We keep hearing the same complaint from labs with upright -80 °C freezers: to get one 96-well deep-well plate they pull out a whole stack, and the rest starts to warm. I'd like you to design a drawer rack for those plates. Each rack gets a slot 140 mm wide, 560 mm deep and 365 mm high on a flat freezer shelf, with another rack on either side. It should hold at least 36 plates, more if they fit, because freezer space is what these labs run out of. The plates have the ANSI/SLAS footprint, 127.76 x 85.48 mm, are 14.4 to 44.9 mm high and weigh up to 0.3 kg full. Low ones mustn't slip out when a drawer is open.

People work it from the front in thick gloves. A full, dry drawer should start moving with 15 N or less, and a frosted one will get a 100 N tug, whether it's shut or half out. They need to reach every plate, take a whole drawer to the bench, and see what's in each drawer without opening it. Cold air has to get to the plates. Nothing may suffer from -80 °C, thawing wet, wiping with 70% ethanol or an autoclave at 121 °C. Aim for 9 kg empty, since people lift these in and out.

We'd make about 1,000 a year as a mid-priced product, in our own sheet-metal shop. Two limits there: the press brake can't close a hem flat in tough sheet, and only small parts fit the tumbler, so edges on anything bigger have to be brushed by hand.

**Design reasoning**

**What the slot allows**

The plate and the slot settle the layout. With its long side across the rack, a plate takes 127.76 of the 140 mm, and a 90 mm pitch puts six in a row. Turned the other way, each plate needs about 132 mm of depth, so only four fit in 560 mm. Over seven levels that is 28 plates, below the 36 asked for.

In height, one level needs the 44.9 mm plate, 1.9 mm of seat, floor and runner, and a 0.6 mm shelf: 47.4 mm. Eight levels would take 379 mm with no clearance at all, so seven it is. A 51 mm pitch leaves 3.6 mm over the tallest plate. The rack holds 42 plates and measures 552 x 138.2 x 358 mm.

**Loads**

Six full plates weigh 18 N and an empty drawer about 0.8 kg, so a full drawer weighs 26 N. The harder cases are the 100 N tug and a full drawer left hanging.

**Sliding at -80 °C**

Ball slides are the usual answer for full travel. At about 12.7 mm a side they leave 115 mm for a 128 mm plate, and their grease stiffens in the cold. Instead the drawer lies loose on a full-width shelf and slides dry.

A flat floor on a flat shelf would freeze down over its whole area. Two pressed runners, 0.5 mm high, 2 mm wide and 530 mm long, cut the contact to 2,120 of some 56,000 mm² left between the holes, or 4%. With a dry steel friction coefficient of 0.5, a full drawer starts at 0.5 x 26 = 13 N.

There is no outward stop. The rear bay clears the sheet above only after about 545 mm of travel, when 6 mm of floor is still over the shelf, and the drawer has to come right out anyway. The price is that a hand must go under the front from about half travel. A drawer pulled too far would drop, so it needs a stop at 280 mm that holds the 100 N tug and lets go only when the front is lifted. Its shape has still to be worked out, as the sheet above leaves the drawer only 2.4 mm to lift.

**One fold that guides both plate and drawer**

A flat-edged floor would let a 14.4 mm plate slide out under the open side. The floor's edges therefore turn up 12 mm, leaning out 7 degrees. At the plate's seat they are 130 mm apart, which leaves the plate about 2.3 mm of play. At their tips they measure 133.8 mm outside, and run between shelf flanges 135.4 mm apart: 1.6 mm of play in all. Upright sides that hold the plate as closely would leave the drawer 4.2 mm of play between the same flanges. Chamfered ends lead the drawer in.

Above these sides the drawer is open up to a narrow rail, for cold air and fingers. A 50 mm hole under each plate lets a finger push it up level. Ears and rails stand slightly wider apart than the seat, so a plate lifts straight out.

**Frame**

Each shelf is a 0.6 mm channel with its flanges up. They guide the drawer and give the posts and back a face to weld to. Pairs of side angles with 18 mm ledges would save about 1.8 kg (7 x 100 x 550 x 0.6 mm of steel), but they double the pieces to set parallel, leave the posts untied below the top, and let drips through the floor holes fall on the plates below. I keep the full sheets.

A folded back of 0.8 mm sheet keeps the stack square, and its flanges are the rear uprights. Two 25 mm strips carry the shelves' front ends. The sides stay open between them.

**Walls that take a jammed plate**

End walls and dividers are 0.8 mm thick. At 0.6 mm they would save 0.6 kg over the rack, enough to reach 8.9 kg, but a wall that a stuck plate is levered against would be 2.4 times less stiff (0.8³/0.6³). I take the stiffness.

Each wall stands on a folded foot. A divider's foot points forward and its two outer ends point back, so a plate rests level on 0.8 mm of steel at both sides. An open hem would hook the plates, and our brake can't close one, so wall and rail edges stay plain and are brushed.

**A front for gloves**

At a 90 mm pitch, a fixed handle deep enough for fingers would stick out of the slot or cost a row of plates. A wire bail hangs flat below the label instead, and swings out to leave about 20 mm in front of the label holder. Two strap clips hold its ends, and the label holder between them stops it shifting sideways.

For a 100 N tug by fingers spread over 80 mm of a 107 mm bar, the moment is at most 50 x 53.5 - 50 x 20 = 1,675 N·mm. Over a section modulus of 2.65 mm³ that is up to 630 MPa. Soft wire would bend, so the bail is spring-hard 301, with a yield of about 1,100 MPa.

**Material and process**

Everything else is 304 stainless, passivated; for the 100 N tug, rails and end walls are of sheet cold-rolled to a yield of 500 MPa. Painted mild steel would wear through at the runners and rust at the first thaw. All the pieces shrink alike, so the play survives the cold.

- Shelves, top and back are laser-cut and folded; posts and rails are flat laser blanks. Inside bend radii equal the thickness.
- Drawer floors go through the turret press, which forms runners and locating pegs with the holes, and then the brake.
- Dividers (35,000 a year), end walls, label holders and clips justify progressive dies. I estimate a stamped divider at about a third of the laser-and-brake cost, tools included.
- The bail is bent from wire in one plane.

All fixed joints are resistance spot welds on flat laps. The rack needs no bought parts; the plates and label cards are the user's.

**Order of assembly**

1. Weld the label holder to the front wall, lay the bail's ends in the clips and weld the clips over them.
2. Set the walls on the floor's pegs and weld them, then weld on both rails.
3. Plug the shelves' tabs into the back, set their front ends and the top on spacers, and weld on the back and posts.
4. Wash and passivate, slide in the drawers and try a plate in each.

**Check against the brief**

- Slot of 140 x 560 x 365 mm: met, at 138.2 x 552 x 358 mm with the handles down.
- At least 36 plates: met, 42.
- Plates 14.4 to 44.9 mm high: met. The floor's sides rise about 10 mm above the seat, and the tallest plate has 3.6 mm overhead.
- Every plate within reach, drawers removable: met, with a hand under the drawer.
- Thick gloves: missed. The folded bail lies almost against the wall and has to be caught with a fingertip; swung out, it leaves about 20 mm for fingers, still to be tested. It needs longer legs, hung higher to suit gloved fingers, and a rest that holds the folded bar out from the wall, within the slot's spare 8 mm, for a finger to push up from below. The lowest bar hangs only 2.6 mm above the freezer shelf, so room for that finger has to be worked out there too.
- Contents visible: met, once the user puts a card in each drawer's label holder.
- Start at 15 N or less: met by calculation for a shut, dry drawer, 13 N. Missed for one left hanging at 460 mm: the rear wall presses up with 26 x 187/86 = 56 N, and it takes 0.5 x (26 + 2 x 56) = 69 N to start. Stopped at 280 mm it would take 0.5 x (26 + 2 x 26 x 7/266) = 14 N, to be tested, as the friction coefficient is assumed.
- 100 N tug: with the drawer shut, the handle holds by calculation for spread fingers (630 MPa against about 1,100). A single finger in the middle (at most 100 x 107/4 / 2.65 = 1,010 MPa) comes too near the yield to count on, so the wire's real yield has to be settled with the new bail; the front wall behind its clips, at an estimated 110 MPa, is to be tested. With the drawer half out and caught only at its rear wall, soft sheet would miss the target: I estimate that a rail or that wall would yield from about 73 N. Rails and end walls are therefore of 304 cold-rolled to a yield of 500 MPa, over twice that of soft sheet, for at least 2 x 73 = 146 N; to be tested, as the spot welds soften it locally. The rack itself would slide: friction holds an empty one with only 0.5 x 93 = 47 N, so it needs an anchor to the freezer shelf.
- Cold air to the plates: to be tested. The sides are open for 19.6 mm at each level, but the next rack stands only about 1.8 mm away. If that chokes the flow, the back and the drawer fronts need holes.
- -80 °C, wet thawing, ethanol, autoclave: the steel suits them; repeated cycles are to be tested. Bleach would pit it, and a rack put back wet freezes its drawers in, so the instructions must have it dried first.
- 9 kg empty: missed, 9.5 kg (seven drawers 5.6, frame 3.9). Does the buyer accept that for the stiffer walls, or prefer side angles, 1.8 kg lighter but open to drips?
- Lifting in and out: missed. The gap between racks admits no hand, and only friction keeps the drawers in. The frame needs a grip at the front and a catch for the drawers.
- Mid-priced: not costed as a whole. Hand-brushing the large pieces is an open item.

Other weak spots: beyond 500 mm a full drawer must be carried, as the rear wall's reaction there is 26 x 227/46 = 128 N and climbing. The shelves' front corners are expected to yield locally, so a stiffer front edge has to be worked out. A plate dragged sideways while it is lifted can still catch under a rail, whose lower edge needs a lead-in.

Not yet in the model that follows:

- Holding up release: the stop, the bail for gloves, the rack's anchor and grip, the drawer catch, the shelves' front edges, the rails' lead-in.
- Awaiting the buyer: the weight.

design.py (build123d, millimetres) builds the pieces and their assembly, and ends with product, the parts list, where each made piece names the folder of its shop programs. Its other words: bodies: what moves as one, the first standing still; joins: how the copies of a body hold; joints: a tree, each at 0 in the pose drawn; after: joints that move first; loose: taken away before the rest moves; stops: copies that meet at the end of a range; order: each copy with the way it comes from, and how far; show: about six seconds of the product at work; prop: only held or worked on; carries: the load of its use; yearly: how many are made in a year; spec: the ratings, loads, sizes and flows of such a product.

FILE: design.py
"""Upright freezer rack: seven drawers of six compartments for deep-well plates, in spot-welded stainless sheet."""
from build123d import *


# Sheet; a bend has an inside radius of one thickness
THIN, THICK = 0.6, 0.8  # gauges
CORNER = 2 * THIN  # outside radius of a bend or hem in the thin sheet
ROUND = 2  # radius of free corners
SPOT_D, SPOT_DEPTH = 3, 0.1  # the dent that a spot weld leaves

# Frame
LENGTH, WIDTH, HEIGHT = 552, 138.2, 358
LEVELS, LEVEL_PITCH = 7, 51
SHELF_W, SHELF_L = WIDTH - 2 * THICK, LENGTH - 2 * THICK  # a full sheet under each drawer
SHELF_FLANGE, TOP_FLANGE = 15, 14
POST_W, POST_H, POST_R, EDGE_R = 25, 355, 6, 1
POST_SPOTS, SPOT_Z = 12, 7.5  # pitch of the two welds at each level, and their height on the flange
TAB_W, TAB_PITCH, TAB_PLAY = 12, 90, 0.2  # two tabs set each shelf's height in slots of the back
BACK_FLANGE = 16  # the rear uprights

# Drawer; a bay takes the ANSI/SLAS 1-2004 footprint, its long side across the drawer; heights count from the shelf
BAYS, BAY_PITCH, BAY_W = 6, 90, 130
DRAWER_L, DRAWER_H = BAYS * BAY_PITCH + THICK, 48  # over the end walls
TAIL = 5  # the floor runs on past the rear wall to meet the back
FLOOR_FRONT, FLOOR_REAR = 2 * THICK - DRAWER_L / 2, DRAWER_L / 2 + TAIL
SIDE_H, SIDE_ANGLE, SIDE_CHAMFER, FLAT_W = 12, 83, 6, BAY_W - 2 * THIN
FINGER_R, LAND = 10, 2  # the finger notches end short of the bend, on which the open drawer bears
FINGER_X = FLAT_W / 2 - LAND
PUSH_D = 50  # a hole under the middle of each plate, to push it up level
RUNNER_W, RUNNER_H, RUNNER_PITCH, RUNNER_L = 2, 0.5, 96, 530  # two beads keep the floor from freezing to the shelf
FLOOR_Z = RUNNER_H + THIN
PEG_D, PEG_H, PEG_PLAY, PEG_PITCH, PEG_Y = 3, 0.35, 0.2, 60, 8  # half-shears in the floor place each wall by its foot
WALL_W, FOOT = 128, 14
HEEL_W, SLIT = 16, 2  # both ends of a divider's foot point to the rear, so that every plate lies level on feet
# Rails and walls end in plain, brushed edges, as a hem in stainless stays open and would hook the plates
RAIL_L, RAIL_H, RAIL_SETBACK = 525, 14, 3
EAR_PLAY = 0.2  # nothing above a plate's seat is narrower than the seat
EAR_X = BAY_W / 2 + EAR_PLAY + THICK  # outer face of the ears, inner face of the rails
EAR_Z, EAR_H, END_EAR, DIVIDER_EAR = DRAWER_H - RAIL_H - FLOOR_Z, 12, 36, 14  # weld ears behind the rails, from the floor's top
END_H, DIVIDER_H = DRAWER_H - FLOOR_Z, EAR_Z + EAR_H

# Drawer front
HOLDER_W, HOLDER_H, HOLDER_Z = 70, 36, 7.5
HOLDER_SPOTS, HOLDER_SPOT_Z, CLIP_SPOTS = 30, 21, 17
LIP_R, RELIEF = 4, 0.6
LIP = CORNER + 12 * THIN  # as wide as the die can fold a lip
WIRE, WIRE_PLAY = 3, 0.5
WIRE_R = 2 * WIRE  # spring-hard wire needs wider corners
HANDLE_W, HANDLE_DROP, HANDLE_END, PIVOT_Z = 107, 22, 17.5, 25.5
CLIP_W, CLIP_L, CLIP_R, CLIP_PITCH = 10, 28, 4, 86
HUMP, HUMP_R = WIRE + WIRE_PLAY, 1  # the round hump is folded in four bends

# Deep-well plate to ANSI/SLAS 1-2004 and 4-2004: one of the 42 that the rack holds
PLATE_L, PLATE_W, PLATE_H, PLATE_R = 127.76, 85.48, 44, 3.2
PLATE_FLANGE, PLATE_STEP, WELL, WELL_PITCH, WELL_DEPTH = 2.41, 1.5, 8.2, 9, 41  # solid under the wells

# Places
LEVEL_Z = [i * LEVEL_PITCH for i in range(LEVELS)]
BAY_Y = [(i - (BAYS - 1) / 2) * BAY_PITCH for i in range(BAYS)]  # from the middle of the drawer
DIVIDER_Y = [y + (BAY_PITCH + THICK) / 2 for y in BAY_Y[:-1]]  # their rear faces
PEG_ROWS = [PEG_Y - DRAWER_L / 2] + [y - PEG_Y for y in (*DIVIDER_Y, DRAWER_L / 2)]
SPOT_ROWS = [z + SPOT_Z for z in LEVEL_Z] + [HEIGHT - SPOT_Z]
DRAWER_Y = LENGTH - THICK - FLOOR_REAR  # a shut drawer touches the back
FRONT_Y = DRAWER_Y - DRAWER_L / 2
PIVOT_Y = FRONT_Y - HUMP / 2


def flange(length, t, angle=90):
    """Section of a flange that grows from a sheet's edge at x = 0 and turns up; the sheet's outer face is y = 0."""
    with BuildSketch() as section:
        with BuildLine():
            bend = JernArc((0, t / 2), (1, 0), 1.5 * t, angle)
            PolarLine(bend @ 1, length - 2 * t, angle)
        trace(line_width=t)
    return section.sketch


def channel(width, height, t, angle=90):
    """Section of a folded channel."""
    with BuildSketch() as section:
        Rectangle(width / 2 - 2 * t, t, align=Align.MIN)
        with Locations((width / 2 - 2 * t, 0)):
            add(flange(height, t, angle))
        mirror(about=Plane.YZ)
    return section.sketch


def cross_wall(height, ear, foot_w):
    """A wall across the drawer, its outer face on y = 0; its foot and an ear for each rail point to -y."""
    with BuildPart() as wall:
        with BuildSketch(Plane.XZ):
            with Locations((0, 2 * THICK)):
                Rectangle(WALL_W, height - 2 * THICK, align=(Align.CENTER, Align.MIN))
        extrude(amount=THICK)
        with BuildSketch(Plane((0, 0, 2 * THICK), x_dir=(0, 0, -1), z_dir=(-1, 0, 0))):
            add(flange(FOOT, THICK))
        extrude(amount=foot_w / 2, both=True)
        with Locations((-PEG_PITCH / 2, -PEG_Y), (PEG_PITCH / 2, -PEG_Y)):
            Hole((PEG_D + PEG_PLAY) / 2)
        with BuildSketch(Plane((0, 0, EAR_Z), x_dir=(1, 0, 0), z_dir=(0, 0, -1))):
            add(channel(2 * EAR_X, ear, THICK))
        extrude(amount=-EAR_H)
        fillet(wall.edges().filter_by(Axis.X).filter_by_position(Axis.Z, EAR_Z, height).group_by(Axis.Y)[0], ROUND)
    return wall.part


def make_shelf():
    with BuildPart() as shelf:
        with BuildSketch(Plane.XZ):
            add(channel(SHELF_W, SHELF_FLANGE, THIN))
        extrude(amount=SHELF_L / 2, both=True)
        with Locations((-TAB_PITCH / 2, SHELF_L / 2), (TAB_PITCH / 2, SHELF_L / 2)):
            Box(TAB_W, LENGTH - SHELF_L, THIN, align=(Align.CENTER, Align.MIN, Align.MIN))
    return shelf.part


def make_top():
    with BuildPart() as top:
        with BuildSketch(Plane.XZ):
            add(channel(SHELF_W, TOP_FLANGE, THIN))
        extrude(amount=SHELF_L / 2, both=True)
    return top.part


def post_outline():
    with BuildSketch() as outline:
        with BuildLine():
            FilletPolyline((0, 0), (POST_W, 0), (POST_W, POST_H), (0, POST_H), radius=(EDGE_R, EDGE_R, EDGE_R, POST_R), close=True)
        make_face()
    return outline.sketch


def make_post():
    with BuildPart() as post:
        extrude(post_outline(), amount=THICK)
        with Locations([(POST_W / 2, z, face) for z in SPOT_ROWS for face in (0, THICK)]), GridLocations(POST_SPOTS, 0, 2, 1):
            Cylinder(SPOT_D / 2, 2 * SPOT_DEPTH, mode=Mode.SUBTRACT)  # either face may lie outside
    return post.part


def tab_slots():
    with BuildSketch() as slots:
        with Locations([(0, z + THIN / 2) for z in LEVEL_Z]), GridLocations(TAB_PITCH, 0, 2, 1):
            Rectangle(TAB_W + 2 * TAB_PLAY, THIN + TAB_PLAY)
    return slots.sketch


def make_back():
    with BuildPart() as back:
        with BuildSketch(Plane.XZ):
            add(channel(WIDTH, BACK_FLANGE, THICK))
        extrude(amount=-HEIGHT)
        extrude(tab_slots(), amount=THICK, mode=Mode.SUBTRACT)
    return back.part


def make_drawer_floor():
    with BuildPart() as floor:
        with BuildSketch(Plane.XZ.offset(-FLOOR_REAR)):
            add(channel(BAY_W + 2 * THIN, SIDE_H, THIN, SIDE_ANGLE))
        extrude(amount=FLOOR_REAR - FLOOR_FRONT)
        tips = floor.edges().filter_by(lambda edge: edge.length < 2 * THIN).group_by(Axis.Z)[-1]
        chamfer(tips, SIDE_CHAMFER)  # leads the drawer in
        # Finger notches and push holes
        with BuildSketch():
            with GridLocations(2 * FINGER_X, BAY_PITCH, 2, BAYS):
                Circle(FINGER_R)
            Rectangle(2 * FINGER_X, DRAWER_L, mode=Mode.INTERSECT)
            with GridLocations(0, BAY_PITCH, 1, BAYS):
                Circle(PUSH_D / 2)
        extrude(amount=THIN, mode=Mode.SUBTRACT)
        # Runners pressed down, pegs pressed up
        for z, mode in ((0, Mode.ADD), (THIN, Mode.SUBTRACT)):
            with BuildSketch(Plane.XY.offset(z)):
                with GridLocations(RUNNER_PITCH, 0, 2, 1):
                    SlotOverall(RUNNER_L + 2 * RUNNER_H, RUNNER_W + 2 * RUNNER_H, rotation=90)
            extrude(amount=-RUNNER_H, taper=45, mode=mode)
        for z, mode in ((THIN, Mode.ADD), (0, Mode.SUBTRACT)):
            with BuildSketch(Plane.XY.offset(z)):
                with Locations([(0, y) for y in PEG_ROWS]), GridLocations(PEG_PITCH, 0, 2, 1):
                    Circle(PEG_D / 2)
            extrude(amount=PEG_H, mode=mode)
    return floor.part


def make_end_wall():
    with BuildPart() as wall:
        add(cross_wall(END_H, END_EAR, WALL_W))
        fillet(wall.edges().filter_by(Axis.Y).group_by(Axis.Z)[-1], EDGE_R)
    return wall.part


def make_divider():
    with BuildPart() as divider:
        add(cross_wall(DIVIDER_H, DIVIDER_EAR, WALL_W - 2 * (HEEL_W + SLIT)))
        for x in (-WALL_W / 2, WALL_W / 2 - HEEL_W):
            with BuildSketch(Plane((x, -THICK, 2 * THICK), x_dir=(0, 0, -1), z_dir=(1, 0, 0))):
                add(flange(FOOT, THICK))
            extrude(amount=HEEL_W)
        # Reliefs between foot and heels
        with BuildSketch(Plane.XZ):
            with Locations((0, 2 * THICK)), GridLocations(WALL_W - 2 * HEEL_W - SLIT, 0, 2, 1):
                Circle(SLIT / 2)
        extrude(amount=THICK, mode=Mode.SUBTRACT)
    return divider.part


def make_rail():
    with BuildPart() as rail:
        with BuildSketch():
            RectangleRounded(RAIL_L, RAIL_H, ROUND)
        extrude(amount=THICK)
    return rail.part


def make_label_holder():
    x, low, leg = HOLDER_W / 2 - CORNER, CORNER + RELIEF, LIP - CORNER
    with BuildPart() as holder:
        with BuildSketch():
            Polygon((0, CORNER), (x - RELIEF, CORNER), (x - RELIEF, low), (x, low), (x, HOLDER_H), (0, HOLDER_H), align=None)
        extrude(amount=THIN)
        side, bottom = holder.faces().sort_by(Axis.X)[-1], holder.faces().sort_by(Axis.Y)[0]
        revolve(side, Axis((x, 0, CORNER), (0, -1, 0)), 180)
        revolve(bottom, Axis((0, CORNER, CORNER), (-1, 0, 0)), 180)
        # Mitred lips that hold the card
        with BuildSketch(Plane.XY.offset(2 * CORNER - THIN)) as lips:
            Polygon((x, low), (x, HOLDER_H), (x - leg, HOLDER_H), (x - leg, low + leg), align=None)
            fillet(lips.vertices().group_by(Axis.Y)[-1].sort_by(Axis.X)[0], LIP_R)
            Polygon((0, CORNER), (x - RELIEF, CORNER), (x - RELIEF - leg, LIP), (0, LIP), align=None)
        extrude(amount=THIN)
        with Locations((HOLDER_SPOTS / 2, HOLDER_SPOT_Z, THIN)):
            Cylinder(SPOT_D / 2, 2 * SPOT_DEPTH, mode=Mode.SUBTRACT)
        mirror(about=Plane.YZ)
    return holder.part


def make_clip():
    x, z = (HUMP + THICK) / 2, HUMP + THICK / 2
    foot, hump = 1.5 * THICK, HUMP_R + THICK / 2
    with BuildPart() as clip:
        with BuildSketch(Plane.XZ):
            with BuildLine():
                FilletPolyline((-CLIP_L / 2, THICK / 2), (-x, THICK / 2), (-x, z), (x, z), (x, THICK / 2), (CLIP_L / 2, THICK / 2),
                               radius=(foot, hump, hump, foot))
            trace(line_width=THICK)
        extrude(amount=CLIP_W / 2, both=True)
        ends = clip.edges().filter_by(Axis.Z).group_by(Axis.X)
        fillet(ends[0] + ends[-1], CLIP_R)
        with Locations((-CLIP_SPOTS / 2, 0, THICK), (CLIP_SPOTS / 2, 0, THICK)):
            Cylinder(SPOT_D / 2, 2 * SPOT_DEPTH, mode=Mode.SUBTRACT)
    return clip.part


def make_handle():
    x, end = HANDLE_W / 2, HANDLE_W / 2 - HANDLE_END
    with BuildPart() as handle:
        with BuildLine():
            FilletPolyline((-end, 0), (-x, 0), (-x, -HANDLE_DROP), (x, -HANDLE_DROP), (x, 0), (end, 0), radius=WIRE_R)
        with BuildSketch(Plane.YZ.offset(-end)):
            Circle(WIRE / 2)
        sweep()
        chamfer(handle.faces().filter_by(GeomType.PLANE).edges(), WIRE / 10)
    return handle.part


def make_deep_well_plate():
    with BuildPart() as plate:
        with BuildSketch():
            RectangleRounded(PLATE_L, PLATE_W, PLATE_R)
        extrude(amount=PLATE_FLANGE)
        with BuildSketch():
            RectangleRounded(PLATE_L - 2 * PLATE_STEP, PLATE_W - 2 * PLATE_STEP, PLATE_R - PLATE_STEP)
        extrude(amount=PLATE_H)
        with BuildSketch(Plane.XY.offset(PLATE_H)):
            with GridLocations(WELL_PITCH, WELL_PITCH, 12, 8):
                Rectangle(WELL, WELL)
        extrude(amount=-WELL_DEPTH, mode=Mode.SUBTRACT)
    return plate.part


if __name__ == "__main__":
    shelf, post, floor, end_wall, divider = make_shelf(), make_post(), make_drawer_floor(), make_end_wall(), make_divider()
    rail, holder, clip, handle = make_rail(), make_label_holder(), make_clip(), make_handle()
    drawers = [Pos(0, DRAWER_Y, z + THIN) for z in LEVEL_Z]
    faces = [Pos(0, FRONT_Y, z + THIN) * Rot(90, 0, 0) for z in LEVEL_Z]
    rail_y = (RAIL_L - DRAWER_L) / 2 + RAIL_SETBACK
    rails = [Plane((x, rail_y, DRAWER_H - RAIL_H / 2), x_dir=(0, 1, 0), z_dir=(1, 0, 0)).location for x in (-EAR_X - THICK, EAR_X)]
    ends = [Rot(0, 0, turn) * Pos(0, DRAWER_L / 2, FLOOR_Z) for turn in (180, 0)]
    dividers = [Pos(0, y, FLOOR_Z) for y in DIVIDER_Y]
    assembly = Compound(children=[
        *[Pos(0, SHELF_L / 2, z) * shelf for z in LEVEL_Z],  # Shelf
        Pos(0, SHELF_L / 2, HEIGHT) * Rot(0, 180, 0) * make_top(),  # Top-1
        *[Plane.YZ.offset(x).location * post for x in (-WIDTH / 2, SHELF_W / 2)],  # Post
        Pos(0, LENGTH, 0) * Rot(90, 0, 0) * make_back(),  # Back-1
        *[drawer * Pos(0, 0, RUNNER_H) * floor for drawer in drawers],  # Drawer floor
        *[drawer * place * end_wall for drawer in drawers for place in ends],  # End wall
        *[drawer * place * rail for drawer in drawers for place in rails],  # Rail
        *[drawer * place * divider for drawer in drawers for place in dividers],  # Divider
        *[face * Pos(0, HOLDER_Z) * holder for face in faces],  # Label holder
        *[face * Pos(s * CLIP_PITCH / 2, PIVOT_Z) * Rot(0, 0, 90) * clip for face in faces for s in (-1, 1)],  # Clip
        *[face * Pos(0, PIVOT_Z, HUMP / 2) * handle for face in faces],  # Handle
        drawers[-1] * Pos(0, BAY_Y[0], FLOOR_Z + THICK) * make_deep_well_plate(),  # Deep-well plate-1
    ])


def copies(piece, level, each):
    """Names of the copies of a piece that belong to one drawer; level 1 is the lowest."""
    return [f"{piece}-{(level - 1) * each + i + 1}" for i in range(each)]


def put(names, way, travel=30):
    return {"put": names, "from": way, "travel": travel}


FRONT, LEFT, RIGHT, ABOVE, BELOW = [0, -1, 0], [-1, 0, 0], [1, 0, 0], [0, 0, 1], [0, 0, -1]
TOP_DRAWER_Z = LEVEL_Z[-1] + THIN
PLATE, PLATE_Y, PLATE_Z = "Deep-well plate-1", DRAWER_Y + BAY_Y[0], TOP_DRAWER_Z + FLOOR_Z + THICK  # it lies on the feet of two walls
SWING_ENDS = [-0.6, 180.6]  # the handle's bar meets the front below and above the label

# The frame: the shelves are plugged into the back and welded, the top likewise, then the posts onto their front ends
decks = [f"Shelf-{n + 1}" for n in range(LEVELS)] + ["Top-1"]
welds = [(deck, upright) for deck in decks for upright in ("Back-1", "Post-1", "Post-2")]
order = [{"put": ["Back-1"]}, *[put([deck], FRONT) for deck in decks], put(["Post-1"], LEFT), put(["Post-2"], RIGHT)]
bodies, joints, stops = {"frame": []}, [], []

# Each drawer is welded up aside, with its handle captive in the clips, and slid in
for n, z in enumerate(LEVEL_Z, 1):
    slide, hinge = f"drawer {n}", f"handle {n}"
    its_floor, its_holder, its_handle = f"Drawer floor-{n}", f"Label holder-{n}", f"Handle-{n}"
    its_front, its_rear = copies("End wall", n, 2)
    its_rails, its_dividers, its_clips = copies("Rail", n, 2), copies("Divider", n, BAYS - 1), copies("Clip", n, 2)
    its_walls = [its_front, *its_dividers, its_rear]
    bodies |= {slide: [its_floor, *its_walls, *its_rails, its_holder, *its_clips], hinge: [its_handle]}
    welds += [(a, its_front) for a in (its_holder, *its_clips)] + [(a, b) for a in its_walls for b in (its_floor, *its_rails)]
    # The handle locks nothing: it is raised first only to give the hand a grip
    joints += [{"name": slide, "type": "slide", "on": "frame", "moves": slide, "at": [0, FRONT_Y, z + THIN], "axis": FRONT,
                "range": [0, LENGTH], "comes_out": True, "after": {hinge: 90}},
               {"name": hinge, "type": "hinge", "on": slide, "moves": hinge, "at": [0, PIVOT_Y, z + THIN + PIVOT_Z], "axis": LEFT,
                "range": SWING_ENDS, "holds_by": "hand"}]
    stops += [{"joint": slide, "at": 0, "between": [its_floor, "Back-1"]},
              *[{"joint": hinge, "at": end, "between": [its_handle, its_front]} for end in SWING_ENDS]]
    steps = [{"put": [its_front]}, put([its_holder], FRONT), put([its_handle], FRONT), put(its_clips, FRONT), put([its_floor], BELOW, 60),
             put(its_walls[1:], ABOVE, 60), put(its_rails[:1], LEFT), put(its_rails[1:], RIGHT)]
    if n == LEVELS:
        steps.append(put([PLATE], ABOVE, 60))  # the user loads it, after the rack is passivated
    order += [{"group": slide, "steps": steps}, put([f"@{slide}"], FRONT, LENGTH + 10)]

# Routine work at the top drawer, which holds one plate. Only its weight presses the runners on the shelf; past its balance point
# a hand under the front takes a growing share of that, and keeps the drawer level and clear of the sheet above
BAR_Z = TOP_DRAWER_Z + PIVOT_Z - HANDLE_DROP
SWING = {"joint": "handle 7", "grip": "Handle-7", "at": [HANDLE_W / 2, PIVOT_Y, BAR_Z + WIRE_R], "hold": "Top-1",
         "by": [["Handle-7", "Clip-13"], ["Handle-7", "Clip-14"]]}
SLIDE = {"joint": "drawer 7", "grip": "Handle-7", "at": [0, PIVOT_Y, BAR_Z], "hold": "Top-1",
         "by": [["Drawer floor-7", "Shelf-7"], "weight"]}
IN_BAY = {"joint": "plate", "grip": PLATE, "hold": "Drawer floor-7", "by": [[PLATE, "End wall-13"], [PLATE, "Divider-31"]]}
AT_HOLE, AT_RIM = [0, PLATE_Y, PLATE_Z], [0, PLATE_Y, PLATE_Z + PLATE_H]
acts = [
    {"act": "raise handle", **SWING, "from": 0, "to": 90, "curve": [[0, 0.01], [30, 0.05], [60, 0.08], [90, 0.09]]},
    {"act": "drawer", **SLIDE, "from": 0, "to": 460, "curve": [[0, 4.5], [3, 3.6], [240, 3.6], [360, 2.2], [460, 1.7]]},
    {"act": "push plate up through the hole", **IN_BAY, "at": AT_HOLE, "from": 0, "to": 20, "curve": [[0, 1.2], [20, 1.2]]},
    {"act": "lift plate out", **IN_BAY, "at": AT_RIM, "from": 20, "to": 60, "curve": [[20, 1.1], [60, 1.1]]},
    {"act": "put plate in", **IN_BAY, "at": AT_RIM, "from": 60, "to": 0, "curve": [[60, -1.1], [0, -1.1]]},
    {"act": "slide label card in", "mate": "label card", "grip": "Label holder-7", "at": [0, FRONT_Y - CORNER, TOP_DRAWER_Z + HOLDER_Z + HOLDER_H],
     "hold": "Drawer floor-7", "by": ["the loose card landing in the bottom lip"], "from": 0, "to": 35, "curve": [[0, 0], [34, 0], [35, 1]]},
    {"act": "drawer right out for the last bay, a hand under it", **SLIDE, "from": 460, "to": LENGTH, "curve": [[460, 1.7], [548, 1.4], [LENGTH, 0]]},
    {"act": "drawer close", **SLIDE, "from": LENGTH, "to": 0, "curve": [[LENGTH, 0], [548, 1.4], [240, 3.6], [0, 3.6]]},  # hand under it to half way
    {"act": "full drawer, a hand under it from half way", **SLIDE, "by": [*SLIDE["by"], "friction under six full plates"], "from": 0, "to": LENGTH,
     "curve": [[0, 13], [3, 10.4], [270, 10.4], [360, 7.5], [460, 5.7], [548, 4.7], [LENGTH, 0]]},
    {"act": "drop handle", **SWING, "from": 90, "to": 0, "curve": [[90, -0.08], [60, -0.07], [30, -0.04], [0, 0]]},
    # The rack goes into the freezer unloaded, clasped across posts and back; a full one weighs 220 N and is carried from below
    {"act": "lift", "mate": "freezer shelf", "grip": "Post-2", "at": [WIDTH / 2, POST_W / 2, HEIGHT / 2], "by": ["weight"],
     "from": 0, "to": 50, "curve": [[0, 94], [50, 94]]}]

# Holder, clip and handle are tumbled; the other pieces are too large for that, and their edges are brushed at the bench after cutting
# End walls and rails are of 304 cold-rolled to a yield of 500 MPa, the other sheet is soft
SHEET = ["Shelf", "Top", "Post", "Back", "Drawer floor", "End wall", "Rail", "Divider", "Label holder", "Clip"]
product = {
    "name": "Upright freezer drawer rack, 7 x 6 deep-well plates",
    "yearly": 1000,
    "pieces": {
        **{name: {"folder": name.lower().replace(" ", "_"), "material": "stainless steel 304", "finish": "stainless steel"} for name in SHEET},
        "Handle": {"folder": "handle", "material": "stainless spring steel 301", "finish": "stainless steel"},
        "Deep-well plate": {"bought": "96 deep-well plate 2 ml, ANSI/SLAS", "material": "PP medical", "finish": "clear", "grams": 110, "prop": True}},
    "bodies": bodies | {"plate": [PLATE]},
    "joins": [[a, b, "weld"] for a, b in welds],  # resistance spot welds on laps
    "joints": joints + [{"name": "plate", "type": "slide", "on": "drawer 7", "moves": "plate", "at": [0, PLATE_Y, PLATE_Z], "axis": ABOVE,
                         "range": [0, 60], "loose": True, "after": {"drawer 7": 2 * BAY_PITCH}}],
    "stops": stops,
    "order": order,
    "show": [{"move": {"handle 7": 90}, "seconds": 0.5},
             {"move": {"drawer 7": 190}, "seconds": 1},
             {"move": {"plate": 60}, "seconds": 0.8},
             {"move": {"plate": 0}, "seconds": 0.8},
             {"move": {"drawer 7": 0, "handle 4": 90}, "seconds": 0.9},
             {"move": {"drawer 4": 280, "handle 7": 0}, "seconds": 1.1},
             {"move": {"drawer 4": 0}, "seconds": 1},
             {"move": {"handle 4": 0}, "seconds": 0.4}],
    "carries": [{"on": [f"Drawer floor-{n + 1}"], "newtons": 3 * BAYS} for n in range(LEVELS)],  # a full plate in every bay, 126 N in all
    "spec": {"size": [LENGTH, WIDTH, HEIGHT], "grams": 9500, "range_c": [-80, 121], "meets": ["water", "ethanol", "autoclave"], "wetted": [],
             "mates": [[PLATE, "SBS plate"], [PLATE, "wells 96"]],
             "loads": [{"joint": "drawer 7", "newtons": 100}],  # a tug on a frozen or jammed drawer, the same for all seven
             "acts": [act | {"source": "worked"} for act in acts]},
}
